We fit robots into one customer's assisted-living kitchen and keep them running there.
We need a dual-arm wheeled service robot that fetches, holds, cuts and puts away household things beside people.

1. Quantity: two a year. This is a premium product; function comes before price.
2. Each hand carries 2 kg at the arm's full reach, both hands at once.
3. Each hand grasps things from 600 to 1,500 mm above the floor, 300 mm in front of the base.
4. The elbow can move aside while the hand stays where it is, for work inside a refrigerator.
5. A hand returns to a taught place within 2 mm.
6. The robot moves sideways along a worktop without turning, and travels at 0.4 m/s or more.
7. It keeps its grip and its course on tiles that differ in height by up to 4 mm.
8. With its arms lowered it passes a 900 mm clear doorway and turns on the spot in a 1.2 m aisle.
9. Mass is at most 170 kg, for the site's platform lift.
10. It runs for two hours between charges. The site's chargers give 48 V through a two-pole 50 A battery plug.
11. On an emergency stop it halts within 250 mm. When power fails, arms and loads stay up.
12. It notices people and obstacles on all sides while it moves.
13. We fit other tools at the wrist: the interface is ISO 9409-1-31.5-4-M5.
14. Batteries come out on site without lifting off the upper body.
15. It works in dry indoor rooms.

# The design

## What the kitchen asks of the reach

The arm measures 300 mm from shoulder to elbow, 270 mm to the wrist and 148 mm to the middle of the grasp: 718 mm. The front scanner's shelf reaches 383 mm from the base's centre, so need 3 puts the hand 683 mm out.

| Choice | Alternative | Why it loses |
|---|---|---|
| Lift (280 mm) and fore-and-aft slide (212 mm) | Fixed column, shoulders at 1,142 mm and 50 mm ahead of the base's centre | At 600 mm height the arm reaches √(718² − 542²) = 471 mm, only 138 mm past the scanner |
| Both | Lift only | 262 mm past the scanner |
| Both | Slide only | 293 mm past it |
| Four mecanum wheels | Two driven wheels and castors | Every sidestep needs two turns, with the hands over the worktop |
| Strain-wave gears | Planetary gears with 5′ of play | 718 mm × tan 5′ = 1.0 mm at each shoulder joint; two use up the 2 mm |
| Seven axes an arm | Six | Six fix the hand's place and angle, and leave no freedom for the elbow |

With lift and slide the hand gets 417 mm past the scanner at 600 mm height, and 506 mm at 1,500 mm.

## Staying upright with both arms out

The worst case forwards is slide forward, both arms level and 2 kg in each hand. With my mass estimates (base 95 kg, everything above it 54 kg), the centre of mass lies about 120 mm behind the front axle and 0.5 m up. Braking at 1 m/s² shifts the load by 0.5 m × 1/9.81 = 51 mm, so the rear wheels stay down. A front wheel then carries about 65 kg; the wheels are rated at 90 kg.

That load must not hang on the gear motor. On its 12 mm shaft, 640 N × 72 mm would give 270 MPa, reversed at every turn. A steel hub in two 6004 bearings takes it instead: 640 N × 27 mm on a 20/16.4 mm tube is 40 MPa. The motor only turns the hub.

Mecanum wheels steer properly only when all four bear. The rear pair therefore hangs under a rocker that swings ±1.25°, or 9.4 mm between its wheels. Lips of 4 mm at both axles ask for 8 mm at most.

Until it meets its stop, the rocker can't resist tipping. Sideways the base so stands on a triangle, whose edge lies 216 × 240/480 = 108 mm beside its centre. Tipping and front wheel load with the arms out to one side are still to be worked out. When power fails, the wheel brakes close without a ramp, and above 9.81 × 120/500 = 2.4 m/s² the rear wheels lift: the brakes' torque must be chosen to stay below that, and below the limit for tipping sideways.

## Torque and force, axis by axis

For a level arm the shoulder needs (4.7 × 0.17 + 2.4 × 0.40 + 1.6 × 0.67 + 2 × 0.718) × 9.81 = 42 N·m, from estimated link masses in kg and distances in m. The other joints follow in the same way.

| Axis | Needs | Rated | Brake holds |
|---|---|---|---|
| Shoulder pitch, roll | 42 N·m | 57 | 85 |
| Arm twist | 19 N·m | 28 | 40 |
| Elbow | 17 N·m | 28 | 40 |
| Forearm twist | under 5 N·m | 10 | 12 |
| Wrist pitch | 4.5 N·m | 8 | 14 |
| Wrist yaw | 4.6 N·m | 5 | 6 |
| Neck tilt | about 2 N·m | 5 | none |
| Lift | 406 N, less 300 N from two gas springs | 710 N | on the motor |
| Slide | about 60 N to accelerate | 350 N | on the motor |
| Each wheel | 3 N·m at 1 m/s² | 10 | on the motor |

The shoulder motor gives 0.42 × 1.5 × 121 = 76 N·m before losses; I count on 57. From shoulder to elbow the brake sits on the gear's input shaft, behind the belt. But it is open while the arm works, and the motor's encoder can't see a broken belt, so the arm could drop. Each input shaft needs an encoder of its own, and a drive that reads both and closes the brake when they disagree.

The forward moment on the lift is about 140 N·m. Over blocks 111.5 mm apart on two rails that is 0.6 kN a block, light work for size 15 rails.

## Joints that come apart

Shoulder roll and elbow have the gear on one side of a fork and an idler bearing on the other. A seal carrier, pressed into each housing, centres the gear and keeps its grease from the brake. Motors slide in slots to tension their belts.

The wrist ring under the force sensor carries the tool's M5 threads and its locating pin hole. With clearance holes in the ring, the threads would lie 6 mm behind its face, in the sensor. Three sunk screws hold the ring to the sensor, as the pin hole takes the fourth one's place. That asks for 12 mm of thickness; the sensor sits straight on the yoke to make room, so the hand gets no longer and wrist yaw still needs 4.6 N·m.

## A hand for cups and handles

Five fingers each have a worm motor, which holds the grip without power. A fingertip's force also loads the motor through the tendon, so a straight finger's lever is 83 + 38 = 121 mm and the force 0.6 N·m / 0.121 m = 5 N. Between two rubber pads at a friction of 0.5 that pinches about 0.5 kg, so 2 kg needs the fingers wrapped round the load. Two tendons curl and straighten each fingertip.

## Making two a year

No mould or die pays at this number.

| Pieces | Material | Process | What it asks of the shape |
|---|---|---|---|
| Floor plate, shelf, deck | 6061-T6, 8 mm | Laser, drilled | Flat; only the shelf has threads in its edges |
| Skirt panels | 5052-H32, 2 mm | Laser, folded, powder-coated | Straight bends |
| Brackets, uprights, rocker | 6061-T6 | Milled | Two set-ups, cross holes in a jig |
| Joint housings | 7075-T6 | Milled | Seats open to a face |
| Trusses (6 mm), arm plates (5 mm) | 7075-T6 | Laser; milled where they need close-fitting holes | Rounded window corners |
| Wheel hubs, input shafts | C45 | Turned; shaft journals ground | Steps that fall toward the ends |
| Head shell, back housing | PA12 | Laser-sintered, painted | Walls of 4.5 and 3 mm; undercuts are free |
| Chest plate, elbow guards | Phenolic laminate | Routed | Flat, unloaded |
| Finger and palm pads | NBR | Laser | Flat, glued |

Carbon laminate for trusses and arm plates would save an estimated 1.6 kg, but the arm plates' threads and bearing seats would need metal inserts.

## Power, stop and cables

Four 12 V 22 Ah batteries in series store 1,056 Wh. Drained in two hours, lead-acid batteries give about 70% of that, or 370 W on average. Three computers take up to 180 W of that.

On a stop the drives ramp down and close their brakes, and the contactors open 0.6 s after the signal. From 0.5 m/s at 1 m/s² the base needs 0.5 s and 125 mm.

The two scanners see 270° each. They stand on brackets at the front left and rear right corner posts, their middles 10 mm outside both faces, so they look along all four sides, and each sees what the base hides from the other. Only the nooks at the two cut corners without a scanner stay unseen, 340√2 − 400 = 81 mm deep. At the middle of the front and rear panels they would leave a blind wedge reaching 2.6 m out on each side. The turning circle is 2 × √((340√2 + 31)² + 31²) = 1,026 mm. The charging plug hangs 262 mm above the floor, clear of the scanners' windows, which end at 257 mm.

Solid input shafts fill the middle of the large gears, so the arm looms run outside, in clamps with slit sleeves. Cable chains serve slide and lift.

## Building and servicing it

Floor plate, posts and shelf come first, then wheels, batteries, electronics and deck. The slide, column, back housing, lift, shoulder box and head follow. Each arm joint is built on the bench, and the links are joined from shoulder to hand. The leads on the shelf go in before the deck; the looms above it come last, with the back housing off for those behind it.

The batteries slide out to the left, behind a panel and a gate. A front wheel unit slides out forwards; the rear pair takes longer if its rocker comes out too, as the pin must be pressed out.

## Check against the brief

| Need | Verdict |
|---|---|
| 1 Two a year, premium | No tooling needed; not costed |
| 2 2 kg a hand | Met by calculation at every arm joint but wrist yaw, whose 4.6 of 5 N·m rests on estimated masses: the hand is to be weighed; the wrapped grasp to be tested, also with a knife that cuts |
| 3 Working heights | Met: 417 mm ahead at the worst height |
| 4 Free elbow | Seven axes allow it; how far the elbow can swing, with the wrist limited to ±45° and ±35°, is to be tested |
| 5 2 mm return | To be tested |
| 6 Sideways, 0.4 m/s | Met: 0.5 m/s |
| 7 4 mm lips | All four wheels bear: 9.4 mm of swing against 8 mm. Climbing a lip sideways, on rollers of 22 mm, to be tested |
| 8 Doorway, aisle | Turning circle about 1.03 m, met. Doorway to be tested: the loom loops make it about 860 mm wide |
| 9 170 kg | Met: 150 kg |
| 10 Two hours, 48 V | Voltage and plug met; running time to be tested |
| 11 Stop and hold | 125 mm by calculation, to be tested; all arm joints, lift and slide have brakes |
| 12 All-round sensing | Met in part: at the scanners' height, 242 mm above the floor, two fields of 270° from opposite corners close the circle but for two nooks at the base. Lower things are left to six ultrasonic sensors with gaps between them, and higher ones to the head, which can't look back |
| 13 Wrist interface | Met: M5 threads, centre and locating pin hole all lie in the wrist ring's face |
| 14 Batteries | The way out is clear; reach to the far terminals to be tested |
| 15 Dry rooms | Met; the hand boards are open, so no wet work |

The weak spots, which I accept except where I name a change:

- **Low things:** what ends below the scanners' height of 242 mm meets only the ultrasonic sensors, one at the front, one on each side and three at the rear. Something small on the floor can lie between them, and so can the arm or leg of someone who has fallen. Need 12 stays open here: more low sensors must close the gaps, as a contact edge would leave no room for the 125 mm of braking.
- **High things:** an open drawer or a table's edge lies above the scanners' sight, and only the head's cameras can see it. The head must look the way the robot goes, sideways too. It can't look back, so the robot must turn round rather than travel far backwards. For all-round sight the column needs depth cameras that face the rear and both sides.
- **Low racks:** at 300 mm above the floor the hand can't get past the scanner, so a dishwasher's lower rack is out of reach.
- **Hanging arms:** straight arms clear the deck only in the top 100 mm of the lift. Below that the elbows must bend.
- **Belts:** the brakes of lift and wrist pitch sit ahead of their belts. If the lift's belt breaks, about 106 N is left to lower it; if the wrist's breaks, the hand tips. The lift screw needs a brake and an encoder of its own, and wrist pitch a second belt that can hold the hand alone; this widens the forearm, and the servo's longer shaft is still to be checked for bending. The hand won't show that one of its belts has gone, so both must be looked at every day.
- **Head:** the neck has no brake, so the head may nod when power fails.
- **Fingertips:** past 45° of curl the straightening tendon goes slack by up to 0.7 mm.

The model that follows doesn't have the safeguards against broken belts yet. The input shafts end with their pulleys, so the place of their encoders has still to be worked out, as has that of the lift screw's brake. I won't release the robot to work beside people until these safeguards are in, and the added sensors for low and high things too.

design.py (build123d, millimetres) builds the pieces and their assembly, and ends with product, the parts list, where each made piece names the folder of its shop programs. Part 1 of 6:

FILE: design.py
"""A household robot with an omnidirectional base, a slide, a lift, two seven-axis arms, hands and a camera head."""
import math
from bisect import bisect
from collections import defaultdict
from contextlib import contextmanager
from functools import cache, wraps
from itertools import accumulate

from build123d import *


# ---------------------------------------------------------------- sizes
# Pose, in degrees from a hanging arm: shoulder pitch, roll, twist, elbow, forearm twist, wrist pitch, wrist yaw
POSE = {"right": (-14, 33, 21, 141, -8, 4, -12), "left": (-13, 21, 13, 139, 4, 10, 2)}
ARM_RANGES = ((-60, 180), (0, 165), (-90, 90), (0, 145), (-90, 90), (-45, 45), (-35, 35))
CURL = {"right": (5, 55, 55, 0, 10), "left": (52, 52, 64, 64, 10)}  # index to little finger, thumb
CURL_RANGE = (0, 80)
OVERRUN = 4  # degrees from the end of a range to the hard stop of forearm twist, wrist and neck pan

# Base
BASE, CORNER, SKIRT_Z, PANEL_T = 660, 94, 30, 2
FLOOR_T, DECK_Z, DECK_T, COVER_T, SHELF_Z, SHELF_T = 8, 318, 8, 1.5, 171, 8
FLOOR_TOP, DECK_TOP, SHELF_TOP = SKIRT_Z + FLOOR_T, DECK_Z + DECK_T, SHELF_Z + SHELF_T
CORNER_R, CORNER_FLAT = (BASE - CORNER) / math.sqrt(2), CORNER * math.sqrt(2)
POST_W, POST_T, STRIP_W, POST_OFF, POST_BOLT, POST_BOLT_IN = 80, 20, 40, 15.5, 25, 11
LEDGE, LEAD_IN = 4, 1.5  # on the posts, for the shelf
PANEL_SCREW_X, PANEL_SCREW_Z, SHELF_SCREW_X = 30, (70, 175, 285), 12
WHEEL_D, WHEEL_X, WHEEL_Y, WHEEL_PCD, ROLLERS = 152, 216, 240, 38, 12
BRACKET_X, BRACKET_T, BRACKET_HALF, BRACKET_NOSE, GEARHEAD_HOLES, GEARHEAD_SEAT = 144, 40, 34, 54, 53, 50.02
BRACKET_BOLTS, WHEEL_BEARINGS, HUB_SCREW = [(x, z) for x in (-15, 15) for z in (8, 32)], (7, 39), 25
WHEEL_OFF, BRACKET_FOOT = WHEEL_X - BRACKET_X, WHEEL_D / 2 - FLOOR_TOP
ROCKER_W, ROCKER_T, ROCKER_POST_T, ROCKER_POST_BOLT, ROCKER_SWING = 60, 24, 16, 15, 1.25  # the rear wheels rise and fall by 4.7
ROCKER_Z, ROCKER_POST_Y = WHEEL_D / 2 + BRACKET_FOOT + ROCKER_T / 2, [WHEEL_Y + sy * (ROCKER_W / 2 + 1.2 + ROCKER_POST_T / 2) for sy in (-1, 1)]
BATTERY, BATTERY_PITCH, STRAP_BOLT, STRAP_W, GATE_W, GATE_BOLT = (76, 181, 167), 76.5, -170, 50, 20, 100
BATTERY_X, BAY_HALF, BATTERY_POLE = [BATTERY_PITCH * (k - 1.5) for k in range(4)], 2 * BATTERY_PITCH, 75
BAY_SPARE, BAY_SIDE, STRAP_SPARE = 7, 2.5, 4  # room for cases up to 2 larger each way, which foam takes up
GATE_X, GATE_H = BAY_HALF + BAY_SPARE + GATE_W / 2, FLOOR_TOP + BATTERY[2] + STRAP_SPARE - SHELF_TOP
SCANNER_AT, SCANNER_BOLTS, SCANNER_FOOT_SCREWS = BASE / 2 + 10, [(-20, 20), (20, -20)], [(x, z) for x in (-9, 9) for z in (134, 160)]
SCANNER_GAP, SCANNER_LEAD_Z = SCANNER_AT * math.sqrt(2) - CORNER_R, SHELF_TOP + 20  # the gap runs from a scanner's middle to its corner post
SONAR_Z, SONAR_X = 125, {"front": (0,), "rear": (-120, 0, 120)}
VENT_X, VENT_Y, VENT_PITCH, VENTS = 295, -88, 17, 15
AERIALS, STOP_AT, PLUG_AT, CHARGE_WAY = [(-278, 178), (-185, 255)], (294, 180), (-342, -84, 310), (-VENT_X, -112)
COVER_SCREWS = [(sx * x, y) for sx in (-1, 1) for x, y in ((268, -190), (150, -320), (240, 215), (150, 305))]
# Units on the shelf: length, width and height, where each stands (x, y and its heading), and its number of sockets
UNITS = {"Computer": ((170, 170, 60), [(-135, 205), (135, 205)], 5),
         "Servo drive": ((96, 56, 28), [(-245, -195), (255, -125), (-255, 75), (-255, -110), (120, -225)], 4),
         "Converter": ((90, 50, 26), [(-128, -135), (-255, -20)], 7),
         "Contactor": ((60, 50, 58), [(141, -135), (47, -135)], 6), "Precharge relay": ((33, 40, 30), [(-33, -135)], 3),
         "Fuse holder": ((88, 26, 28), [(247, -195)], 8), "Bus block": ((132, 26, 28), [(125, -292)], 12),
         "Shunt regulator": ((90, 36, 34), [(-125, -283)], 1), "Stop relay": ((88, 24, 70), [(-118, -225)], 8),
         "Sensor hub": ((110, 24, 30), [(278, 168, -90)], 10)}
EAR = 8  # a unit's screws stand this far beyond its case
SHELF_WAYS, SIDE_WAY = (-200, 140), (-292, 24)  # cable holes: y of those over the wheel motors, and one at the right side

# Slide
BED_W, BED_Y, BED_T, CHANNEL_W = 410, (-285, 185), 14, 64
BED_TOP = DECK_TOP + BED_T
BED_BOLTS = [(sx * 155, y) for sx in (-1, 1) for y in (-215, -30, 175)]
RAIL_X, RAIL_L, RAIL_PITCH, RAIL_H, GUIDE_H, GUIDE_L, GUIDE_HOLES = 183, 460, 60, 12.5, 24, 57, 26
RAIL_MID, GUIDE_Y, STOP_BOLT = sum(BED_Y) / 2, (-48, 94), 9
CARRIAGE_W, CARRIAGE_Y, CARRIAGE_T, CARRIAGE_PAD = 400, (-80, 128), 16, (88, 34)
CARRIAGE_Z = BED_TOP + GUIDE_H
COLUMN_Z = CARRIAGE_Z + CARRIAGE_T
SLIDE_SCREW_Z, SLIDE_NUT_Y, SLIDE_LEAD, FRONT_BLOCK_Y, BLOCK_BOLT = 350, 20, 10, -235, 44
SLIDE_NUT_BOLT, SLIDE_HANGER_BOLT = 15, 23
RAIL_PINS = [(-9.5, -180), (-9.5, 180)]  # each rail is pushed against two pins on its inner side
BAR_L, LONG_BAR_L, SHORT_BAR_L, BAR_W, BAR_H = 206, 360, 106, 20, 20
BARS = [(0, -297, 0), (-220, -52, 90), (217, -66, 90)]  # middle and heading of the locating bars
LONG_BAR, SHORT_BAR = (246, -50, 90), (180, 240, 0)  # the rear one ends beside the cable chain
SWITCH_AT, FEED_AT, DATA_WAY = (76, -252), (135, -252), (-89, 20)
SLIDE_GUARD_SCREWS, LIFT_GUARD_SCREW = [(-15, 222), (15, 222)], 40
CHAIN_X, CHAIN_FOOT_Y, CHAIN_TOP_Z, CHAIN_LOOP_Y, CHAIN_EAR = 97, 70, 445, 200, 15

# Column and lift
TRUSS_X, TRUSS_T, COLUMN_H, UPRIGHT_X, UPRIGHT_Y = 120, 6, 475, (70, 120), (106, 122)
COLUMN_TOP, UPRIGHT_MID = COLUMN_Z + COLUMN_H, sum(UPRIGHT_Y) / 2
TRUSS_SCREWS = [(UPRIGHT_MID, 37 + 58.5 * k) for k in range(8)]
TOE_SCREWS, HOUSING_EARS = [(-63 + 24 * k, 8) for k in range(3)], (3, 7)
TOE_BOLTS = [(-40, -70), (40, -70), (-110, -27), (110, -27)]
UPRIGHT_BOLTS, UPRIGHT_DOWEL, REAR_SCREWS = (80, 108), 94, [(sx * 108, z) for sx in (-1, 1) for z in (620, 800)]
LIFT_RAIL_X, LIFT_RAIL_Z, LIFT_GUIDE_Z, LIFT_SCREW_Y, LIFT_LEAD = 88, COLUMN_TOP - RAIL_L / 2 - 0.5, (615, 726.5), 102, 5
FOOT_TOP, FOOT_BOLTS = 410, [(x, y) for x in (-31, 31) for y in (-8, 17)]
ANVIL_WAY = 12  # through the carriage, under the lift screw's end
LIFT_NUT_Z, LIFT_NUT_BOLTS, LIFT_HANGER_BOLT = 600, [(x, y) for x in (-16.5, 16.5) for y in (-9.5, 9.5)], 26
MAST_Y, MAST_T, MAST_Z, CHEST_Z, CHEST_W, CHEST_Y = 72, 10, 578, 757, 232, 42
CHEST_SCREW_Z, CHEST_BAR_SCREW_Z = (775, 885, 995, 1104), (800, 925, 1045)
ANGLE_SCREWS, TIE_X, TIE_Z = [(41, 590), (41, 685), (88, 584)], 58, (602, 800)
GAS_X, GAS_Y, GAS_Z = 22, 56, (590, 915)
CHEST_DRIVES = [(60, 1060), (60, 1020), (60, 980), (0, 1040), (-60, 980), (-60, 1020), (-60, 1060)]
CHEST_HUB, CHEST_FUSES, FUSE_HOLES = (0, 1000), (0, 946), 84
LIFT_CHAIN_X, LIFT_CHAIN_Z, LIFT_CHAIN_LOOP_Z, MAST_WAY_Z, LOOM_Z = (94, 28), 1101, 1165, 1070, 1075
HOUSING_ROWS = ((478, 112, 200), (545, 120, 222), (585, 128, 260), (625, 130, 285), (808, 130, 285), (830, 130, 270), (846, 130, 238), (852, 128, 222), (855, 123, 208))  # z, half width, rear

# Shoulder box, neck and head
BOX_X, BOX_Y, BOX_Z, LID_T = 120, -108, (1115, 1244), 8
BOX_SIDE_X = 104  # the middle of a side plate
BOX_BOLT_Z, BOX_LID_Y, LID_Y, BOX_SHOULDER_Z, BOX_WAY = (1128, 1162, 1196), (-62, -22, 18), (-74, 30), 1208, (96, -44)
FRONT_W, FRONT_SCREW_X, GRILLE_Z = 170, 70, 1184
SHOULDER = (255, -50, 1182)
NECK_Y, NECK_D, NECK_TOP, NECK_PCD, NECK_SERVO_HOLES, NECK_BOSS = -50, 38, 1420, 30, 35, 34
NECK_SCREW_Z, MIC_PCD, NECK_PAN, NECK_STOP_R = (1261, 1272), 84, 90, 21.5
TILT, TILT_WALL_X, EAR_X, EAR_SCREWS = (0, -80, 1480), -22, 110, (-22, 22)
EYE_X, EYE_Z, EYE_Y = 56, 1463, -222

# Arm joints: strain-wave gear of size 20, belt and motor
GEAR_D, GEAR_T, RING_T, RING_PCD, OUTPUT_PCD = 90, 19, 17, 82, 58
DEEPER = {"Shoulder": 10, "Arm": 0}  # the shoulder's gear is of the deep type, and its foot lies so much lower
HUB_T, HUB_PCD, IDLER_PCD = 6, 37, 42
JOINT_T = GEAR_T + HUB_T
MOTOR_OFF, MOTOR_D, MOTOR_PCD, BRAKE_PCD, DRIVE_T = 67.3, 40, 30, 30, 8
TAKE_UP = (-1.5, 0.7)  # a motor slides in its slots: inward to take the belt on, outward to tension it
LONG_REACH, SHORT_REACH, BASE_PLATE_T = 72, 30, 12  # from the foot of an arm gear to the drive plate
PILLARS = [(-14, -26), (-14, 26), (33, 0)]
GEAR_PILOT, PLATE_SEAT, BARREL_SEAT, CARRIER_T, SEAL = 48, 43.98, 75.98, 4, (12, 19, 5)
PULLEY_W, PULLEY_GAP, BELT_PITCH, TEETH = 12, 2, 3, (24, 36)
# Arm links
PLATE_T, CROSS_T, FORK, UPPER_HALF = 5, 10, 46, 33
GEAR_FACE = FORK - JOINT_T
SHOULDER_LINK, SHOULDER_HALF, SHOULDER_WALL = 110, 35, 7
SHOULDER_PLAY = 0.05  # on each side of the cross plate, between the housing's walls
SHOULDER_ROW = [-62 + 18 * k for k in range(4)]
CHEEK_SCREWS = [(x, sy * 38.5) for x in (48, 100) for sy in (-1, 1)]
REAR_FORK = LONG_REACH + 37 - GEAR_FACE
TWIST_DROP, UPPER_ARM, ELBOW_OFF, FOREARM = 143, 300, 40, 270
UPPER_TOP = UPPER_ARM - TWIST_DROP - JOINT_T
NARROW_ROW, WIDE_ROW = [14.6 * k for k in range(-2, 3)], [21 * k for k in range(-2, 3)]
BAR_MID, BAR_SLOPE, BAR_T, ELBOW_MOTOR_ANGLE, CAP_PCD = (48, 84), 24, 12, 43, 32
GUARD_ANGLES = (60, 90, 120, 150, 180)
FORE_CROSS, TWIST_SERVO_HOLES, TWIST_BOSS, BOSS_PCD = 87, 44, 25, 20
FORE_ROOT, FORE_HALF, ROOT_ROW = FORE_CROSS + TWIST_BOSS, 30, (-25, -4, 17)
WRIST_BELT, WRIST_TEETH, WRIST_BELT_PITCH, WRIST_PULLEY_W, PITCH_MOTOR, PITCH_SERVO_PCD = 89.8, (18, 26), 5, 18, (8, 39), 42
TWIST_STOP_R, PITCH_STOP_R, YAW_STOP_R = 22, 21.5, 19.5
YAW_D, YAW_L, GIMBAL_D, GIMBAL_HALF = 46, 56, 58, 27.5
YAW_SEAT = YAW_D + 0.04
FORE_DRIVES, DRIVE_HOLES, CLAMP_HOLES = (-185, -220), 36, 22
YOKE_HALF, YOKE_DROP, YOKE_T, FLANGE_PCD, WRIST_RING_T, SENSOR_T = 33, 46, 8, 31.5, 12, 12
PALM_DROP = YOKE_DROP + YOKE_T + WRIST_RING_T + SENSOR_T
# Hand
PALM_Z, PALM_W, KNUCKLE_X, FINGER_PITCH, PHALANX, FINGER_SCREWS = (-22, -17), 90, 88, 22, 45, (-40, -14)
TENDON_R, TENDON_ANCHOR, TENDON_CLAMP, TENDON_APART = (7.4, 6.9), -7.5, 9, 2.5  # radii round the knuckle and round the middle joint
PAD_T, TIP_FLAT = 2, 5.5
THUMB_Y, THUMB_X, THUMB_ANGLE, THUMB_BOLTS, TIP_AT, TIP_BEND = -33, 12, 55, (28, 38), 24, 20
BOARD, BOARD_X, BOARD_HOLES, BOARD_RISE = (46, 64), 37, [(x, y) for x in (-19, 3) for y in (-21, 21)], 20
GUARD_X, GUARD_W, GUARD_T, GUARD_R, HAND_CAMERA_X, GRIP_SCREWS = 68, 14, 1.5, 2, 24, [(33, -33), (38, -41)]

RUBBER = "rubber NBR"
ALU, ALU7, SHEET, NYLON, STEEL = "aluminium 6061-T6", "aluminium 7075-T6", "aluminium 5052-H32", "PA12", "steel C45"
PLATE = ALU7
LAMINATE = "phenolic laminate"
BLACK, BLUE, BRIGHT, CHARCOAL = "#17171a anodised aluminium", "#1747c8 anodised aluminium", "aluminium", "#232326 anodised aluminium"
CUT = Mode.SUBTRACT
PITCH = {2: 0.4, 2.5: 0.45, 3: 0.5, 4: 0.7, 5: 0.8, 6: 1.0}
CLEARANCE = {2: 2.4, 2.5: 2.9, 3: 3.4, 4: 4.5, 5: 5.5, 6: 6.6}
CAP_HEAD = {2: 3.8, 2.5: 4.5, 3: 5.5, 4: 7, 5: 8.5, 6: 10}
COUNTERBORE = {2: 4.4, 3: 6.2, 4: 7.6, 5: 9.5, 6: 11}
BEARINGS = {"688": (8, 10.6, 16, 5), "6902": (15, 19.2, 28, 7), "6000": (10, 15.1, 26, 8), "6004": (20, 27, 42, 12), "6804": (20, 23.8, 32, 7)}  # all sealed and greased for life
SEAT = {size: outside - 0.015 for size, (_, _, outside, _) in BEARINGS.items()} | {"688": 15.997}  # N7; K7 for the small, fast bearings of the input shafts
JOURNAL = {"688": 8.001, "6902": 15.01, "6004": 20.01, "6804": 20.01}  # j5 for the 688, k5 to m5 for the others
CIRCLIPS = {10: (9.6, 1, 1.8), 20: (19, 1.2, 2.6)}  # DIN 471: groove, thickness and width
PILOT = 16.1  # the slot that guides a motor's spigot
X, Y, Z = Vector(1, 0, 0), Vector(0, 1, 0), Vector(0, 0, 1)

# ---------------------------------------------------------------- the list of pieces
PIECES, THREADS = {}, []


def made(name, material, finish):
    def register(function):
        PIECES[name] = {"folder": function.__name__[5:], "material": material, "finish": finish}
        return cache(function)
    return register


def bought(name, what, finish, grams, material="steel"):
    """A bought unit; the threads that its function draws are listed with it."""
    def register(function):
        PIECES[name] = {"bought": what, "finish": finish, "grams": grams, "material": material}

        @wraps(function)
        def build():
            THREADS.clear()
            shape = function()
            if THREADS:
                PIECES[name]["threads"] = list(THREADS)
            return shape
        return cache(build)
    return register


# ---------------------------------------------------------------- patterns and features
def polar(r, angle, about=(0, 0)):
    return about[0] + r * math.cos(math.radians(angle)), about[1] + r * math.sin(math.radians(angle))


def ring(pcd, count, start=0, about=(0, 0)):
    return [polar(pcd / 2, start + 360 * k / count, about) for k in range(count)]


def square(side, about=(0, 0)):
    return [(about[0] + sx * side / 2, about[1] + sy * side / 2) for sx in (-1, 1) for sy in (-1, 1)]


def row(xs, y=0):
    return [(x, y) for x in xs]


def both(points):
    """The points and their mirror images in x."""
    return [(sx * p[0], *p[1:]) for sx in (-1, 1) for p in points]


def face(origin, z=Z, x=None):
    """A working face: z points out of the work."""
    return Plane(origin, x_dir=x or (Y if abs(Vector(z).X) > 0.9 else X), z_dir=z)


def top(z):
    return Plane.XY.offset(z)


def block(x0, x1, y0, y1, z0, z1, r=0, mode=Mode.ADD, at=((0, 0),), on=Plane.XY):
    prism([(x0, y0, r), (x1, y0, r), (x1, y1, r), (x0, y1, r)], z0, z1, mode, on, at)


def disc(d, z0, z1, mode=Mode.ADD, at=((0, 0),), on=Plane.XY):
    prism(Face(Wire.make_circle(d / 2)), z0, z1, mode, on, at)


def outline(points):
    """A face through corners (x, y), or (x, y, radius) where the corner is rounded."""
    corners, spans = [Vector(p[0], p[1]) for p in points], []
    for k, (p, here) in enumerate(zip(points, corners)):
        back, on = (corners[k - 1] - here).normalized(), (corners[(k + 1) % len(points)] - here).normalized()
        r, half = p[2] if len(p) > 2 else 0, math.acos(back.dot(on)) / 2
        spans.append((here + back * (r / math.tan(half)), here + (back + on).normalized() * (r / math.sin(half) - r), here + on * (r / math.tan(half))) if r else (here, None, here))
    return joined(spans)


def wrapped(circles):
    """A face whose outline runs anticlockwise round circles (x, y, radius); a negative radius is a hollow."""
    normals, spans = [], []
    for (x0, y0, r0), (x1, y1, r1) in zip(circles, circles[1:] + circles[:1]):
        normals.append(math.degrees(math.atan2(y1 - y0, x1 - x0) - math.acos((r0 - r1) / math.hypot(x1 - x0, y1 - y0))))
    for k, (x, y, r) in enumerate(circles):
        sweep = (normals[k] - normals[k - 1]) % 360 - 360 * (r < 0)
        a, m, b = (Vector(*polar(r, normals[k - 1] + sweep * f, (x, y))) for f in (0, 0.5, 1))
        spans.append((a, m if r else None, b))
    return joined(spans)


def joined(spans):
    edges = []
    for (a, mid, b), after in zip(spans, spans[1:] + spans[:1]):
        edges += [Edge.make_three_point_arc(a, mid, b)] if mid is not None else []
        edges.append(Edge.make_line(b, after[0]))
    return Face(Wire(edges))


def prism(shape, z0, z1, mode=Mode.ADD, on=Plane.XY, at=((0, 0),)):
    """Extrudes a sketch, a face or a list of corners, from z0 to z1 above the plane on, once at each place."""
    sketch = outline(shape) if isinstance(shape, list) else shape
    if at:
        extrude([on.location * Pos(x, y, z0) * sketch for x, y in at], z1 - z0, dir=on.z_dir, mode=mode, clean=False)


def turned(points, mode=Mode.ADD, on=Plane.XY):
    """Revolves a half section, given as (diameter, z), about z."""
    with BuildSketch(Plane(on.origin, x_dir=on.x_dir, z_dir=-on.y_dir)) as sketch:
        add(outline([(d / 2, *rest) for d, *rest in points]))
    revolve(sketch.sketch, Axis(on.origin, on.z_dir), mode=mode)


def note_thread(on, points, m, depth, male=False, pitch=None):
    THREADS.extend({"male": male, "d": m, "pitch": pitch or PITCH[m], "from": list(on.from_local_coords((x, y, 0))), "to": list(on.from_local_coords((x, y, -depth)))} for x, y in points)


def tapped(on, points, m, depth, through=False):
    """Tapped holes; a blind one is drilled three pitches deeper than its thread."""
    disc(m, -depth, 0, CUT, points, on)
    if not through:
        disc(m - PITCH[m], -depth - 3 * PITCH[m], -depth, CUT, points, on)
    note_thread(on, points, m, depth)


def drilled(on, points, m, depth, sunk=0):
    """Clearance holes for screws of size m, counterbored if sunk."""
    disc(CLEARANCE[m], -depth, 0, CUT, points, on)
    if sunk:
        disc(COUNTERBORE[m], -sunk, 0, CUT, points, on)


def seat(on, d, depth, lip_d, through, at=(0, 0)):
    """A bearing seat with a lead-in, and a lip that touches the outer ring only."""
    turned([(0, 0), (d + 0.6, 0), (d, -0.3), (d, -depth), (lip_d, -depth), (lip_d, -through), (0, -through)], CUT, Plane(on.from_local_coords((*at, 0)), on.x_dir, on.z_dir))


def belt_slots(slots, z0, z1, heading=0):
    """Slots (x, y, width) in which a motor slides along its belt."""
    for x, y, w in slots:
        prism(wrapped([(*polar(shift, heading), w / 2) for shift in TAKE_UP]), z0, z1, CUT, at=[(x, y)])


def stop_angle(limit, r, *diameters):
    """Where a fixed pin stands that another meets, both on the radius r, just past the end of a range."""
    return limit + OVERRUN + 2 * math.degrees(math.asin(sum(diameters) / 4 / r))


def circlip_groove(d, z):
    """The corners of a groove whose lower side lies at z, for a half section that runs upward."""
    groove, t, _ = CIRCLIPS[round(d)]
    return [(d, z), (groove, z), (groove, z + t + 0.1), (d, z + t + 0.1)]


def d_shape(d, flat):
    """A round of diameter d with a flat toward +x."""
    y = math.sqrt(d * d / 4 - flat * flat)
    return Face(Wire([Edge.make_three_point_arc((flat, y), (-d / 2, 0), (flat, -y)), Edge.make_line((flat, -y), (flat, y))]))


def octagon(half, corner_r, r=0):
    c = corner_r * math.sqrt(2) - half
    return [(x, y, r) for x, y in ((c, -half), (half, -c), (half, c), (c, half), (-c, half), (-half, c), (-half, -c), (-c, -half))]


def folded(path, t, r):
    """The section of sheet whose outer face runs along path, with the metal on its left and bends of inside radius r."""
    points, near, far = [Vector(*p) for p in path], [], []
    ways = [(b - a).normalized() for a, b in zip(points, points[1:])]
    for k, p in enumerate(points):
        a, b = ways[max(k - 1, 0)], ways[min(k, len(ways) - 1)]
        q, turn = p + Z.cross(a + b) * (t / (1 + a.dot(b))), a.cross(b).Z
        near.append((p.X, p.Y, 0 if abs(turn) < 1e-6 else r + t * (turn > 0)))
        far.append((q.X, q.Y, 0 if abs(turn) < 1e-6 else r + t * (turn < 0)))
    return near + far[::-1]


# ---------------------------------------------------------------- standard parts
@cache
def make_screw(m, length, button=False):
    """ISO 4762 cap screw, or ISO 7380 button head."""
    head, high = (1.9 * m, 0.55 * m) if button else (CAP_HEAD[m], m)
    crown = [(head, 0.15 * high), (0.88 * head, 0.55 * high), (0.5 * head, high)] if button else [(head, 0.9 * high), (head - 0.2 * high, high)]
    with BuildPart() as part:
        turned([(0, -length), (0.78 * m, -length), (m, 0.12 * m - length), (m, 0), (head, 0), *crown, (0, high)])
        prism(ring((0.7 if button else 0.92) * m, 6), 0.45 * high, high, CUT)
    return part.part


@cache
def make_countersunk_screw(m, length):
    with BuildPart() as part:
        turned([(0, -length), (m, -length), (m, -0.62 * m), (2.24 * m, 0), (0, 0)])
        prism(ring(0.75 * m, 6), -0.45 * m, 0, CUT)
    return part.part


@cache
def make_set_screw(m, length):
    with BuildPart() as part:
        turned([(0, -length), (0.75 * m, -length), (m, 0.12 * m - length), (m, 0), (0, 0)])
        prism(ring(0.57 * m, 6), -0.5 * m, 0, CUT)
    return part.part


@cache
def make_tapping_screw():
    with BuildPart() as part:
        turned([(0, -9.5), (2.9, -7.5), (2.9, 0), (5.6, 0), (5.6, 1.3), (3.6, 2.2), (0, 2.2)])
    return part.part


@cache
def make_pin(d, length):
    with BuildPart() as part:
        turned([(0, 0), (0.8 * d, 0), (d, 0.1 * d), (d, length - 0.1 * d), (0.8 * d, length), (0, length)])
    return part.part


@cache
def make_circlip(d):
    groove, t, w = CIRCLIPS[d]
    with BuildPart() as part:
        disc(groove + 2 * w, 0, t)
        disc(groove, 0, t, CUT)
        block(0, d, -0.1 * d, 0.1 * d, 0, t, mode=CUT)
    return part.part


@cache
def make_o_ring(bore, cord):
    with BuildPart() as part:
        Torus((bore + cord) / 2, cord / 2)
    return part.part


@cache
def make_bearing_ring(size, outer):
    bore, split, outside, width = BEARINGS[size]
    with BuildPart() as part:
        disc(outside if outer else split, 0, width)
        disc(split + 0.1 if outer else bore, 0, width, CUT)
        if outer:
            for z in (0, width - 0.3):
                disc(outside - 2.4, z, z + 0.3, CUT)
    return part.part


FLANGED, FLANGE_T = "flanged ball bearing F6902, 15 x 28 x 7, sealed", 1.5


@bought("Flanged bearing outer", FLANGED, "steel", 12)
def make_flanged_bearing_outer():
    with BuildPart() as part:
        add(make_bearing_ring("6902", True))
        turned([(28, 0), (30.5, 0), (30.5, FLANGE_T), (28, FLANGE_T)])
    return part.part


@bought("Flanged bearing inner", FLANGED, "steel", 6)
def make_flanged_bearing_inner():
    return make_bearing_ring("6902", False)


@cache
def make_nut(m, flats, high):
    with BuildPart() as part:
        prism(ring(flats / math.cos(math.radians(30)), 6), 0, high)
        disc(m, 0, high, CUT)
    return part.part


def standoff(m, flats, length, stud):
    with BuildPart() as part:
        prism(ring(flats / math.cos(math.radians(30)), 6), 0, length)
        disc(m, -stud, 0)
        note_thread(top(0), [(0, 0)], m, stud, male=True)
        tapped(top(length), [(0, 0)], m, 2.5 * m)
    return part.part


@cache
def make_bush(d, bore, length):
    """A snap-in cable bush for a wall of this length, slit so that it goes round a lead whose plug has passed the hole; its collar lies on z = 0."""
    with BuildPart() as part:
        turned([(bore, -length - 2), (d - 0.6, -length - 2), (d + 1, -length - 0.4), (d + 1, -length), (d, -length), (d, 0), (d + 2.4, 0), (d + 2.4, 1), (bore + 1, 1), (bore, 0.5)])
        block(0, d, -0.2, 0.2, -length - 2, 1, mode=CUT)
    return part.part


@made("Cup washer", ALU, BLUE)
def make_cup_washer():
    with BuildPart() as part:
        turned([(4.3, 0), (14, 0), (14, 1), (10, 5), (7.4, 5), (7.4, 2), (4.3, 2)])
    return part.part


PIECES["Red cup washer"] = PIECES["Cup washer"] | {"finish": "#c8202a anodised aluminium"}


# ---------------------------------------------------------------- base
def corner_faces():
    """The outer face of each corner post: x runs across it, y up from the floor."""
    faces = []
    for sx, sy in ((-1, -1), (1, -1), (1, 1), (-1, 1)):
        out, to_side = Vector(sx, sy).normalized(), Vector(sx, -sy).normalized()
        faces.append(Plane(out * CORNER_R + to_side * POST_OFF, x_dir=Z.cross(out), z_dir=out))
    return faces


def post_bolts():
    return [tuple(f.from_local_coords((x, 0, -POST_BOLT_IN)))[:2] for f in corner_faces() for x in (-POST_BOLT, POST_BOLT)]


def bracket_bolts(y):
    return both([(BRACKET_X + z, y + x) for x, z in BRACKET_BOLTS])


def rocker_post_bolts():
    return both([(ROCKER_POST_BOLT, y) for y in ROCKER_POST_Y])


def unit_screws(name, at=(0, 0)):
    return [polar(sx * (UNITS[name][0][0] / 2 + EAR), sum(at[2:]), at) for sx in (-1, 1)]


def socket_row(name):
    (length, *_), _, count = UNITS[name]
    return [length * ((k + 0.5) / count - 0.5) for k in range(count)]


def bar_screws(length, x=0, y=0, heading=0):
    return [polar((length - 22) * (k / 3 - 0.5), heading, (x, y)) for k in range(4)]


@made("Floor plate", ALU, BRIGHT)
def make_floor_plate():
    with BuildPart() as part:
        prism(octagon(BASE / 2 - PANEL_T - 0.5, CORNER_R - PANEL_T - 0.5, 4), 0, FLOOR_T)
        block(-31.5, 31.5, -WHEEL_D / 2 - 60, WHEEL_D / 2 + 60, 0, FLOOR_T, 8, CUT, both([(WHEEL_X, sy * (WHEEL_Y + 65)) for sy in (-1, 1)]))  # a wheel and its motor slide out at the front or rear
        drilled(top(FLOOR_T), post_bolts() + bracket_bolts(-WHEEL_Y) + rocker_post_bolts(), 6, FLOOR_T)
    return part.part


@made("Corner post", ALU, BRIGHT)
def make_corner_post():
    high = DECK_Z - FLOOR_TOP
    with BuildPart() as part:
        block(-POST_W / 2, POST_W / 2, 0, high, -POST_T, -PANEL_T)
        block(-STRIP_W / 2, STRIP_W / 2, 0, high, -PANEL_T, 0)
        block(-STRIP_W / 2, STRIP_W / 2, SHELF_Z - FLOOR_TOP - 10, SHELF_Z - FLOOR_TOP, -POST_T - LEDGE, -POST_T, 3)  # the shelf comes down on this ledge
        prism([(high, -POST_T), (high, LEAD_IN - POST_T), (high - LEAD_IN, -POST_T)], -POST_W / 2, POST_W / 2, CUT, Plane.YZ)
        tapped(top(-PANEL_T), both([(PANEL_SCREW_X, z - FLOOR_TOP) for z in PANEL_SCREW_Z]), 4, 10)
        drilled(top(0), both([(SHELF_SCREW_X, SHELF_Z + SHELF_T / 2 - FLOOR_TOP)]), 4, POST_T, 8)
        tapped(top(0), [(x, z - FLOOR_TOP) for x, z in SCANNER_FOOT_SCREWS], 4, 10)  # two of the four posts carry a scanner; all are alike
        disc(10, -POST_T, 0, CUT, [(0, SCANNER_LEAD_Z - FLOOR_TOP)])  # the scanner's lead
        for y, out in ((0, -Y), (high, Y)):
            tapped(face((0, y, -POST_BOLT_IN), out), row((-POST_BOLT, POST_BOLT)), 6, 14)
    return part.part


def panel_flange(end):
    return CORNER_FLAT / 2 + (POST_OFF if end else -POST_OFF) - STRIP_W / 2 - 0.5


def panel_path(end):
    half = BASE / 2 - CORNER
    tip = polar(panel_flange(end), 45, (half, 0))
    return [(-tip[0], tip[1]), (-half, 0), (half, 0), tip]


def panel(end, sonars):
    """A skirt panel, its outer face in y = 0, with a flange onto each corner post."""
    half, flange = BASE / 2 - CORNER, panel_flange(end)
    with BuildPart() as part:
        prism(folded(panel_path(end), PANEL_T, PANEL_T), SKIRT_Z, DECK_Z)
        for sx in (-1, 1):
            x, y = polar(flange + 0.5 + STRIP_W / 2 - PANEL_SCREW_X, 45, (half, 0))
            drilled(face((sx * x, y, 0), Vector(sx, -1).normalized(), Z), row(PANEL_SCREW_Z), 4, PANEL_T)
        disc(16.4, -PANEL_T, 0, CUT, row(sonars, SONAR_Z), Plane.XZ)
    return part.part


@made("Front panel", SHEET, "#141416 paint")
def make_front_panel():
    return panel(True, SONAR_X["front"])


@made("Rear panel", SHEET, "#141416 paint")
def make_rear_panel():
    return panel(True, SONAR_X["rear"])


@made("Side panel", SHEET, "#141416 paint")
def make_side_panel():
    return panel(False, SONAR_X["front"])


@made("Shelf", ALU, BRIGHT)
def make_shelf():
    with BuildPart() as part:
        prism(octagon(BASE / 2 - 8, CORNER_R - POST_T, 4), 0, SHELF_T)
        block(-BAY_HALF, BASE / 2, -BATTERY[1] / 2 - BAY_SIDE, BATTERY[1] / 2 + BAY_SIDE, 0, SHELF_T, 4, CUT)  # the batteries slide out to the left
        disc(50, 0, SHELF_T, CUT, [(0, y) for y in SHELF_WAYS])
        disc(20, 0, SHELF_T, CUT, [SIDE_WAY])
        drilled(top(SHELF_T), rocker_post_bolts(), 6, SHELF_T)
        tapped(top(SHELF_T), [p for name in UNITS for at in UNITS[name][1] for p in unit_screws(name, at)] + [(STRAP_BOLT, 0), (GATE_X, -GATE_BOLT), (GATE_X, GATE_BOLT)], 4, SHELF_T, True)
        for f in corner_faces():
            tapped(f.offset(-POST_T), row((-SHELF_SCREW_X, SHELF_SCREW_X), SHELF_T / 2), 4, 10)
    return part.part


@made("Deck", ALU, BRIGHT)
def make_deck():
    with BuildPart() as part:
        prism(octagon(BASE / 2, CORNER_R, 4), 0, DECK_T)
        block(-19, 19, VENT_Y - 8, VENT_Y + VENT_PITCH * (VENTS - 1) + 8, 0, DECK_T, 8, CUT, row((-VENT_X, VENT_X)))
        block(-27, 27, 70, 216, 0, DECK_T, 6, CUT)  # the slide's motor drops through
        disc(40, 0, DECK_T, CUT, [DATA_WAY])
        disc(16, 0, DECK_T, CUT, [CHARGE_WAY])
        disc(32, 0, DECK_T, CUT, [SWITCH_AT, FEED_AT])
        disc(16.4, 0, DECK_T, CUT, [STOP_AT])
        disc(6.6, 0, DECK_T, CUT, AERIALS)
        for x, y in post_bolts():
            turned([(0, 0), (6.6, 0), (6.6, DECK_T - 3.5), (13.6, DECK_T), (0, DECK_T)], CUT, face((x, y, 0)))
        tapped(top(DECK_T), BED_BOLTS, 6, DECK_T, True)
        tapped(top(DECK_T), [p for bar in BARS for p in bar_screws(BAR_L, *bar)] + bar_screws(LONG_BAR_L, *LONG_BAR) + bar_screws(SHORT_BAR_L, *SHORT_BAR), 5, DECK_T, True)
        tapped(top(DECK_T), COVER_SCREWS + SLIDE_GUARD_SCREWS, 3, DECK_T, True)
    return part.part


@made("Deck cover", SHEET, "#141416 paint")
def make_deck_cover():
    with BuildPart() as part:
        prism(octagon(BASE / 2 - 3, CORNER_R - 3, 4), 0, COVER_T)
        prism([(-110, -309, 2), (110, -309, 2), (110, -298, 2), (213, -298, 3), (213, -236, 2), (258, -236, 3), (258, 136, 3), (213, 136, 2), (213, 227, 2), (236, 227, 2), (236, 253, 3),
               (-34, 253, 3), (-34, 200, 2), (-213, 200, 3), (-213, 56, 2), (-233, 56, 3), (-233, -160, 3), (-213, -160, 2), (-213, -298, 3), (-110, -298, 2)], 0, COVER_T, CUT)
        block(-17, 17, -5, 5, 0, COVER_T, 4.5, CUT, both([(VENT_X, VENT_Y + VENT_PITCH * k) for k in range(VENTS)]))
        disc(16.4, 0, COVER_T, CUT, [STOP_AT])
        disc(16, 0, COVER_T, CUT, [CHARGE_WAY])
        disc(6.6, 0, COVER_T, CUT, AERIALS)
        drilled(top(COVER_T), COVER_SCREWS, 3, COVER_T)
    return part.part


GEARHEAD_SPIGOT, BRACKET_LIP, SPACER_Z, HUB_SHOULDER = 3, 37, *(z + BEARINGS["6004"][3] for z in WHEEL_BEARINGS)


@made("Wheel bracket", ALU, BRIGHT)
def make_wheel_bracket():  # two bearings in one bore carry the wheel, and the gear motor only turns it
    with BuildPart() as part:
        prism([(-BRACKET_HALF, -BRACKET_FOOT, 1), (BRACKET_HALF, -BRACKET_FOOT, 1), (BRACKET_HALF, BRACKET_HALF, 6), (-BRACKET_HALF, BRACKET_HALF, 6)], 0, BRACKET_T)
        disc(54, BRACKET_T, BRACKET_NOSE)
        disc(GEARHEAD_SEAT, 0, GEARHEAD_SPIGOT + 0.5, CUT)
        seat(face((0, 0, GEARHEAD_SPIGOT + 0.5), -Z), SEAT["6004"], HUB_SHOULDER - GEARHEAD_SPIGOT - 0.5, BRACKET_LIP, BRACKET_NOSE)
        disc(5.5, -BRACKET_HALF, 0, CUT, [(0, HUB_SCREW)], Plane.YZ)  # the key's way to the hub's set screw
        tapped(face((0, 0, 0), -Z), square(GEARHEAD_HOLES), 5, 14)
        tapped(face((0, -BRACKET_FOOT, 0), -Y), BRACKET_BOLTS, 6, 14)
    return part.part


def spacer_ring(z0, z1):
    d = BEARINGS["6004"][2] - 0.1
    turned([(BRACKET_LIP, z0), (d - 0.8, z0), (d, z0 + 0.4), (d, z1 - 0.4), (d - 0.8, z1), (BRACKET_LIP, z1)])


@made("Bearing spacer", ALU, BRIGHT)
def make_bearing_spacer():  # between the outer rings of a wheel's bearings
    with BuildPart() as part:
        spacer_ring(SPACER_Z, WHEEL_BEARINGS[1])
        disc(5.5, -BRACKET_HALF, 0, CUT, [(0, HUB_SCREW)], Plane.YZ)
    return part.part


@made("Thrust ring", ALU, BRIGHT)
def make_thrust_ring():  # the gear motor's spigot presses it on the bearings
    with BuildPart() as part:
        spacer_ring(GEARHEAD_SPIGOT, WHEEL_BEARINGS[0])
    return part.part


@made("Rocker", ALU, BRIGHT)
def make_rocker():  # the rear wheels hang under this beam, so that all four wheels share the load on an uneven floor
    with BuildPart() as part:
        block(-BRACKET_X - BRACKET_T, BRACKET_X + BRACKET_T, -ROCKER_W / 2, ROCKER_W / 2, -ROCKER_T / 2, ROCKER_T / 2, 4)
        disc(11.98, -ROCKER_W / 2, ROCKER_W / 2, CUT, on=Plane.XZ)
        drilled(top(ROCKER_T / 2), bracket_bolts(0), 6, ROCKER_T, 6.5)
    return part.part


@made("Rocker post", ALU, BRIGHT)
def make_rocker_post():  # it stands between floor plate and shelf, which share its load
    with BuildPart() as part:
        block(-24, 24, FLOOR_TOP - ROCKER_Z, SHELF_Z - ROCKER_Z, -ROCKER_POST_T / 2, ROCKER_POST_T / 2, 1)
        disc(9.98, -ROCKER_POST_T / 2, ROCKER_POST_T / 2, CUT)
        for z, out in ((FLOOR_TOP, -Y), (SHELF_Z, Y)):
            tapped(face((0, z - ROCKER_Z, 0), out), row((-ROCKER_POST_BOLT, ROCKER_POST_BOLT)), 6, 14)
    return part.part


@bought("Rocker bush", "flanged plain bearing 10 x 12 x 17, PTFE-lined bronze", "bronze", 6, "phosphor bronze")
def make_rocker_bush():
    with BuildPart() as part:
        turned([(10.05, -16), (11.4, -16), (12, -15.4), (12, 0), (18, 0), (18, 1), (10.65, 1), (10.05, 0.7)])
    return part.part


@bought("Wheel motor", "flat brushless gear motor 48 V 200 W, planetary 30:1 with square flange, with spring brake and encoder", "#2a2a2e paint", 2100)
def make_wheel_motor():
    with BuildPart() as part:
        block(-32, 32, -32, 32, -8, 0, 4)
        turned([(0, GEARHEAD_SPIGOT), (49.2, GEARHEAD_SPIGOT), (50, GEARHEAD_SPIGOT - 0.4), (50, 0), (60, 0), (60, -110), (45, -110), (45, -130), (32, -130), (32, -140), (0, -140)])
        disc(12.1, -20, GEARHEAD_SPIGOT, CUT)
        drilled(top(0), square(GEARHEAD_HOLES), 5, 8)
    return part.part


@bought("Wheel motor shaft", PIECES["Wheel motor"]["bought"], "steel", 60)
def make_wheel_motor_shaft():
    with BuildPart() as part:
        disc(12, -19.9, 32)
        block(4, 7.5, -2, 2, 8, 30)  # key DIN 6885, 4 x 4
    return part.part


HUB_END, HUB_KEYED, HUB_KEYWAY, HUB_GROOVE = 3.6, 36, (4.02, 7.8), WHEEL_BEARINGS[0] - CIRCLIPS[20][1] - 0.1


@made("Wheel hub", STEEL, "blackened steel")
def make_wheel_hub():  # its shoulder and a circlip hold it in the bearings
    web, d = WHEEL_OFF - 6, JOURNAL["6004"]
    with BuildPart() as part:
        turned([(12.62, HUB_END), (19.2, HUB_END), (d, HUB_END + 0.4), *circlip_groove(d, HUB_GROOVE), (d, HUB_SHOULDER), (25, HUB_SHOULDER), (25, web - 10), (50, web - 10), (50, web),
                (22, web), (22, web + 3.5), (21, web + 4), (16.4, web + 4), (16.4, HUB_KEYED), (12.02, HUB_KEYED), (12.02, HUB_END + 0.3)])
        block(0, HUB_KEYWAY[1], -HUB_KEYWAY[0] / 2, HUB_KEYWAY[0] / 2, HUB_END, HUB_KEYED, mode=CUT)
        tapped(top(web), ring(WHEEL_PCD, 4, 45), 5, 10, True)
        tapped(face((-d / 2, 0, HUB_SCREW), -X), [(0, 0)], 4, 4.5, True)
    return part.part


def mecanum(hand):
    """A mecanum wheel about z: two cheeks, a web and twelve barrel rollers at 45 degrees."""
    with BuildPart() as part:
        turned([(22.05, -6), (58, -6), (58, -22), (64, -25), (132, -25), (132, -22), (68, -22), (68, 22), (132, 22), (132, 25), (64, 25), (58, 22), (58, 2), (22.05, 2)])
        for k in range(ROLLERS):
            out = Vector(*polar(1, 360 * k / ROLLERS))
            roller = Plane(out * (WHEEL_D / 2 - 11), x_dir=out, z_dir=Z + Z.cross(out) * hand)
            with BuildSketch(Plane(roller.origin, x_dir=out, z_dir=-roller.y_dir)) as half:
                with BuildLine():
                    Polyline((7.4, -32), (0, -32), (0, 32), (7.4, 32))
                    ThreePointArc((7.4, 32), (11, 0), (7.4, -32))
                make_face()
            revolve(half.sketch, Axis(roller.origin, roller.z_dir))
        drilled(top(2), ring(WHEEL_PCD, 4, 45), 5, 8)
    return part.part


@bought("Left-hand wheel", "mecanum wheel 152 mm, left hand, heavy duty, urethane rollers, 90 kg", "#55565a rubber", 1300, "aluminium")
def make_left_hand_wheel():
    return mecanum(-1)


@bought("Right-hand wheel", "mecanum wheel 152 mm, right hand, heavy duty, urethane rollers, 90 kg", "#55565a rubber", 1300, "aluminium")
def make_right_hand_wheel():
    return mecanum(1)


@bought("Battery", "sealed lead-acid battery 12 V 22 Ah", "#2c2c30 plastic", 6400, "ABS")
def make_battery():
    w, length, h = BATTERY
    with BuildPart() as part:
        block(-w / 2, w / 2, -length / 2, length / 2, 0, h, 5)
        disc(13, h, h + 4, at=[(0, BATTERY_POLE)])  # plus
        disc(11, h, h + 4, at=[(0, -BATTERY_POLE)])  # minus
    return part.part


@made("Battery gate", ALU, BRIGHT)
def make_battery_gate():
    with BuildPart() as part:
        block(-GATE_W / 2, GATE_W / 2, -GATE_BOLT - 8, GATE_BOLT + 8, 0, GATE_H, 3)
        drilled(top(GATE_H), [(0, -GATE_BOLT), (0, GATE_BOLT)], 4, GATE_H, 8)
        tapped(top(GATE_H), [(0, 0)], 4, 10)
    return part.part


STRAP_PATH = [(STRAP_BOLT - 10, 0), (-BAY_HALF - 2, 0), (-BAY_HALF - 2, GATE_H), (GATE_X + GATE_W / 2, GATE_H)]


@made("Battery strap", SHEET, BRIGHT)
def make_battery_strap():
    with BuildPart() as part:
        prism(folded(STRAP_PATH, PANEL_T, PANEL_T), -STRAP_W / 2, STRAP_W / 2, on=Plane.XZ)
        drilled(top(GATE_H + PANEL_T), row((STRAP_BOLT, GATE_X)), 4, GATE_H + PANEL_T)
    return part.part


GATE_PAD_T, STRAP_PAD_T, SIDE_PAD_T = 10, 6, 4


@made("Gate pad", "foam", "black foam")
def make_gate_pad():
    with BuildPart() as part:
        block(-80, 80, -11, 11, 0, GATE_PAD_T, 2)
    return part.part


@made("Strap pad", "foam", "black foam")
def make_strap_pad():
    with BuildPart() as part:
        block(8 - BAY_HALF, BAY_HALF - 8, 2 - STRAP_W / 2, STRAP_W / 2 - 2, 0, STRAP_PAD_T, 2)
    return part.part


@made("Side pad", "foam", "black foam")
def make_side_pad():
    with BuildPart() as part:
        block(8 - BAY_HALF, BAY_HALF - 8, -SHELF_T / 2, SHELF_T / 2, 0, SIDE_PAD_T, 1)
    return part.part


def cased_unit(name, fins=0):
    """A case on a foot plate with two ears, and a row of keyed sockets along one side, one for each lead."""
    length, w, h = UNITS[name][0]
    with BuildPart() as part:
        block(-length / 2 - 2 * EAR, length / 2 + 2 * EAR, -w / 2, w / 2, 0, 2, 3)
        block(-length / 2, length / 2, -w / 2, w / 2, 2, h, 3)
        if fins:
            block(-2, 2, -w / 2, w / 2, h - 6, h, mode=CUT, at=row([(k - (fins - 1) / 2) * 9 for k in range(fins)]))
        block(-4, 4, -w / 2, 5 - w / 2, 8, 17, mode=CUT, at=row(socket_row(name)))
        drilled(top(2), unit_screws(name), 4, 2)
    return part.part


@bought("Computer", "fanless computer 24 V 60 W with CAN, Ethernet, USB and wireless LAN", "#3a3b40 paint", 2300, "aluminium")
def make_computer():
    return cased_unit("Computer", 16)


@bought("Servo drive", "servo drive 48 V 10 A, 20 A peak, CANopen, with a quick-stop input and a brake output", "#23407a paint", 280, "aluminium")
def make_servo_drive():
    return cased_unit("Servo drive", 8)


@bought("Converter", "DC-DC converter 48 V in, 300 W, set to 24 or 12 V, with an enable input and four outputs fused at 5 A", "aluminium", 320, "aluminium")
def make_converter():
    return cased_unit("Converter", 8)


@bought("Contactor", "two-pole contactor 48 V 100 A, coil 24 V, with a mirror contact", "black plastic", 450, "PA6-GF30")
def make_contactor():
    return cased_unit("Contactor")


@bought("Fuse holder", "fuse holder 58 V with a minus bar, a main fuse of 40 A, and branch fuses of 7.5 A for each converter and 20 A for charging", "black plastic", 120, "PA6-GF30")
def make_fuse_holder():
    return cased_unit("Fuse holder")


@bought("Stop relay", "two-channel safety relay 24 V with radio stop receiver, instant and delayed contacts and a feedback input", "#d8b400 plastic", 220, "PA6")
def make_stop_relay():
    return cased_unit("Stop relay")


@bought("Precharge relay", "precharge relay 48 V with a resistor of 22 ohm 50 W, coil 24 V", "black plastic", 80, "PA6-GF30")
def make_precharge_relay():
    return cased_unit("Precharge relay")


@bought("Bus block", "distribution block 58 V 100 A with plus and minus bars, eight ways fused at 15 A and one at 30 A", "black plastic", 180, "PA6-GF30")
def make_bus_block():
    return cased_unit("Bus block")


@bought("Shunt regulator", "shunt regulator 60 V with a brake resistor of 5 ohm, 700 W peak", "aluminium", 280, "aluminium")
def make_shunt_regulator():
    return cased_unit("Shunt regulator", 8)


@bought("Sensor hub", "powered sensor hub 12 V, USB, with eight fused ports", "#3a3b40 paint", 120, "aluminium")
def make_sensor_hub():
    return cased_unit("Sensor hub")

@made("Scanner shelf", ALU, BRIGHT)
def make_scanner_shelf():
    """The scanner's axis is z; y runs inward to the corner post, on which the foot is bolted."""
    with BuildPart() as part:
        prism([(-31, -31, 3), (31, -31, 3), (31, SCANNER_GAP), (0, SCANNER_GAP), (0, 60, 8), (-31, 29, 8)], 0, 6)
        block(0, 31, SCANNER_GAP - 6, SCANNER_GAP, 125 - SHELF_TOP, 0)
        drilled(face((POST_OFF, SCANNER_GAP - 6, -SHELF_TOP), -Y), SCANNER_FOOT_SCREWS, 4, 6)
        drilled(top(6), SCANNER_BOLTS, 3, 6)
    return part.part


@bought("Laser scanner", "planar laser scanner 12 V 8 W, 270 degrees, 60 x 60 x 87", "#1b1b1d plastic", 190, "PC")
def make_laser_scanner():
    with BuildPart() as part:
        block(-30, 30, -30, 30, 0, 42, 6)
        turned([(0, 42), (46, 42), (55, 72), (0, 72)])
        tapped(face((0, 0, 0), -Z), [(x, -y) for x, y in SCANNER_BOLTS], 3, 6)
    return part.part


@bought("Scanner cap", PIECES["Laser scanner"]["bought"], "#d8431c plastic", 20, "PC")
def make_scanner_cap():
    with BuildPart() as part:
        block(-30, 30, -30, 30, 72, 87, 14)
        chamfer(part.edges().group_by(Axis.Z)[-1], 6)
    return part.part


def panel_unit(d, length, head):
    """A unit on a threaded barrel that a nut holds in a panel; head is its outline above the panel."""
    with BuildPart() as part:
        turned([(0, -length), (d, -length), (d, 0), *head, (0, head[-1][1])])
        note_thread(top(0), [(0, 0)], d, length, male=True, pitch=1)
    return part.part


@bought("Ultrasonic sensor", "ultrasonic range sensor 12 V, M16 x 1", "#1b1b1d plastic", 25, "PBT-GF30")
def make_ultrasonic_sensor():
    return panel_unit(16, 30, [(19, 0), (18, 1)])


@bought("Stop button", "emergency stop button, 16 mm, two break contacts 24 V 3 A", "#c8202a plastic", 30, "PA6")
def make_stop_button():
    return panel_unit(16, 32, [(20, 0), (20, 6), (12, 8), (12, 24), (22, 26), (22, 34), (14, 40)])


@bought("Aerial", "rod aerial 2.4 GHz on a bulkhead socket", "black plastic", 18, "TPE")
def make_aerial():
    return panel_unit(6, 17, [(11, 0), (11, 22), (9, 26), (8, 70), (4.5, 80), (3.5, 128)])


PLUG_POLE = 4


@bought("Charging plug", "two-pole battery plug 50 A", "black plastic", 45, "PC")
def make_charging_plug():
    with BuildPart() as part:
        block(-18.5, 18.5, -8, 8, -48, 0, 2)
        block(-7, 7, -5, 5, -48, -34, 1, CUT, row((-8.5, 8.5)))
        disc(4.1, -12, 0, CUT, row((-PLUG_POLE, PLUG_POLE)))
    return part.part


# ---------------------------------------------------------------- slide
def rail_holes(x=0, y=0):
    return [(x, y + RAIL_PITCH * (k - 3.5)) for k in range(8)]


def rail_pins(x, y):
    """For a pair of rails; the last two are those of the rail at +x."""
    return both([(x + u, y + v) for u, v in RAIL_PINS])


@made("Slide bed", ALU, BLACK)
def make_slide_bed():
    with BuildPart() as part:
        block(-BED_W / 2, BED_W / 2, *BED_Y, 0, BED_T, 2)
        block(-CHANNEL_W / 2, CHANNEL_W / 2, -262, 168, 0, BED_T, 10, CUT)
        for x0, x1, y0, y1 in ((44, 164, -204, -132), (44, 164, -116, -42), (44, 164, -18, 56), (44, 80, 84, 164)):
            block((x0 - x1) / 2, (x1 - x0) / 2, y0, y1, 0, BED_T, 12, CUT, both([((x0 + x1) / 2, 0)]))
        block(-54, 54, -274, -226, 3, BED_T, 12, CUT, both([(110, 0)]))
        disc(16.4, 0, 3, CUT, [SWITCH_AT])
        disc(20, 0, 3, CUT, [FEED_AT])
        drilled(top(BED_T), BED_BOLTS, 6, BED_T, 6.5)
        tapped(top(BED_T), rail_holes(-RAIL_X, RAIL_MID) + rail_holes(RAIL_X, RAIL_MID) + both([(BLOCK_BOLT, FRONT_BLOCK_Y - 7), (CHAIN_X, CHAIN_FOOT_Y)]), 4, BED_T, True)
        disc(3.98, 0, BED_T, CUT, rail_pins(RAIL_X, RAIL_MID))
        for y, out in zip(BED_Y, (-Y, Y)):
            tapped(face((0, y, BED_T / 2), out), both(row((RAIL_X - STOP_BOLT, RAIL_X + STOP_BOLT))), 4, 10)
        tapped(face((0, BED_Y[1], BED_T / 2), Y), row((-BLOCK_BOLT, BLOCK_BOLT)), 5, 10)
    return part.part


def locating_bar(length):
    with BuildPart() as part:
        block(-length / 2, length / 2, -BAR_W / 2, BAR_W / 2, 0, BAR_H, 5)
        drilled(top(BAR_H), bar_screws(length), 5, BAR_H, 8)
    return part.part


@made("Locating bar", ALU, BRIGHT)
def make_locating_bar():
    return locating_bar(BAR_L)


@made("Long locating bar", ALU, BRIGHT)
def make_long_locating_bar():
    return locating_bar(LONG_BAR_L)


@made("Short locating bar", ALU, BRIGHT)
def make_short_locating_bar():
    return locating_bar(SHORT_BAR_L)


@bought("Power switch", "lit latching push switch, 16 mm, 48 V 3 A", "#e02418 plastic", 14, "PC")
def make_power_switch():
    return panel_unit(16, 24, [(21, 0), (21, 5), (17, 5), (17, 8)])


RAIL_SECTION = [(7.5, 0), (7.5, 6.5), (6, 8), (7.5, 9.5), (7.5, RAIL_H)]


@bought("Guide rail", "profile rail guide, size 15, 460 long, with two blocks", "steel", 570)
def make_guide_rail():
    with BuildPart() as part:
        prism(RAIL_SECTION + [(-x, z) for x, z in RAIL_SECTION[::-1]], -RAIL_L / 2, RAIL_L / 2, on=Plane.XZ)
        drilled(top(RAIL_H), rail_holes(), 4, RAIL_H, 4.5)
    return part.part


@bought("Guide block", PIECES["Guide rail"]["bought"], "steel", 150)
def make_guide_block():
    groove = [(x + 0.05, z + 0.05 * (z == RAIL_H)) for x, z in RAIL_SECTION]
    with BuildPart() as part:
        block(-17, 17, -20, 20, 4.5, GUIDE_H)
        block(-16.5, 16.5, -GUIDE_L / 2, GUIDE_L / 2, 4.5, GUIDE_H - 1)
        prism(groove + [(-x, z) for x, z in groove[::-1]], -GUIDE_L, GUIDE_L, CUT, Plane.XZ)
        tapped(top(GUIDE_H), square(GUIDE_HOLES), 4, 7.5)
    return part.part


@made("End stop", ALU, BLUE)
def make_end_stop():
    with BuildPart() as part:
        block(-22, 22, -6, 34, 0, 8, 3)
        drilled(top(8), row((-STOP_BOLT, STOP_BOLT)), 4, 8)
    return part.part


BLOCK_COVER_SCREWS = both([(14, -7), (14, 7)])


@made("Screw bearing block", ALU, BLUE)
def make_screw_bearing_block():
    foot = BED_TOP - SLIDE_SCREW_Z
    half = [(20, -18, 2), (20, foot, 3.5), (55, foot), (55, foot + 16, 2), (22, foot + 16, 3.5), (22, 22, 3)]
    with BuildPart() as part:
        prism(half + [(-p[0], *p[1:]) for p in half[::-1]], -14, 0)
        seat(top(0), SEAT["6000"], 8, 22, 14)
        drilled(face((0, foot + 16, -7), Y), row((-BLOCK_BOLT, BLOCK_BOLT)), 4, 16)
        tapped(face((0, 0, -14), -Z), BLOCK_COVER_SCREWS, 3, 5)
    return part.part


@made("Bearing cover", ALU, BLACK)
def make_bearing_cover():
    with BuildPart() as part:
        block(-19, 19, -15, 15, 0, 2, 4)
        drilled(top(2), BLOCK_COVER_SCREWS, 3, 2)
    return part.part


MOTOR_SCREWS = ring(MOTOR_PCD, 3, 60, (MOTOR_OFF, 0))  # the key reaches them beside the belt and inside its loop
MOTOR_SLOTS = [(MOTOR_OFF, 0, PILOT)] + [(x, y, CLEARANCE[3]) for x, y in MOTOR_SCREWS]


def motor_seat(z):
    """The slots for the spigot and the three screws of a motor whose face lies at z, with its shaft toward -z."""
    belt_slots(MOTOR_SLOTS, z - DRIVE_T, z)


SLIDE_WING = SLIDE_SCREW_Z - DECK_TOP - BED_T / 2


@made("Slide motor plate", ALU, BLUE)
def make_slide_motor_plate():
    half = [(-20, 22, 4), (8, 22, 3.5), (8, 52, 3), (23.5, 52, 2), (23.5, 24, 3.5), (MOTOR_OFF + 24, 24, 14)]
    with BuildPart() as part:
        prism(half + [(x, -y, r) for x, y, r in half[::-1]], -12, 0)
        seat(top(0), SEAT["6000"], 8, 22, 12)
        belt_slots([(MOTOR_OFF, 0, MOTOR_D + 1)], -4, 0)
        motor_seat(-4)
        drilled(top(0), [(SLIDE_WING, -BLOCK_BOLT), (SLIDE_WING, BLOCK_BOLT)], 5, 12)
    return part.part
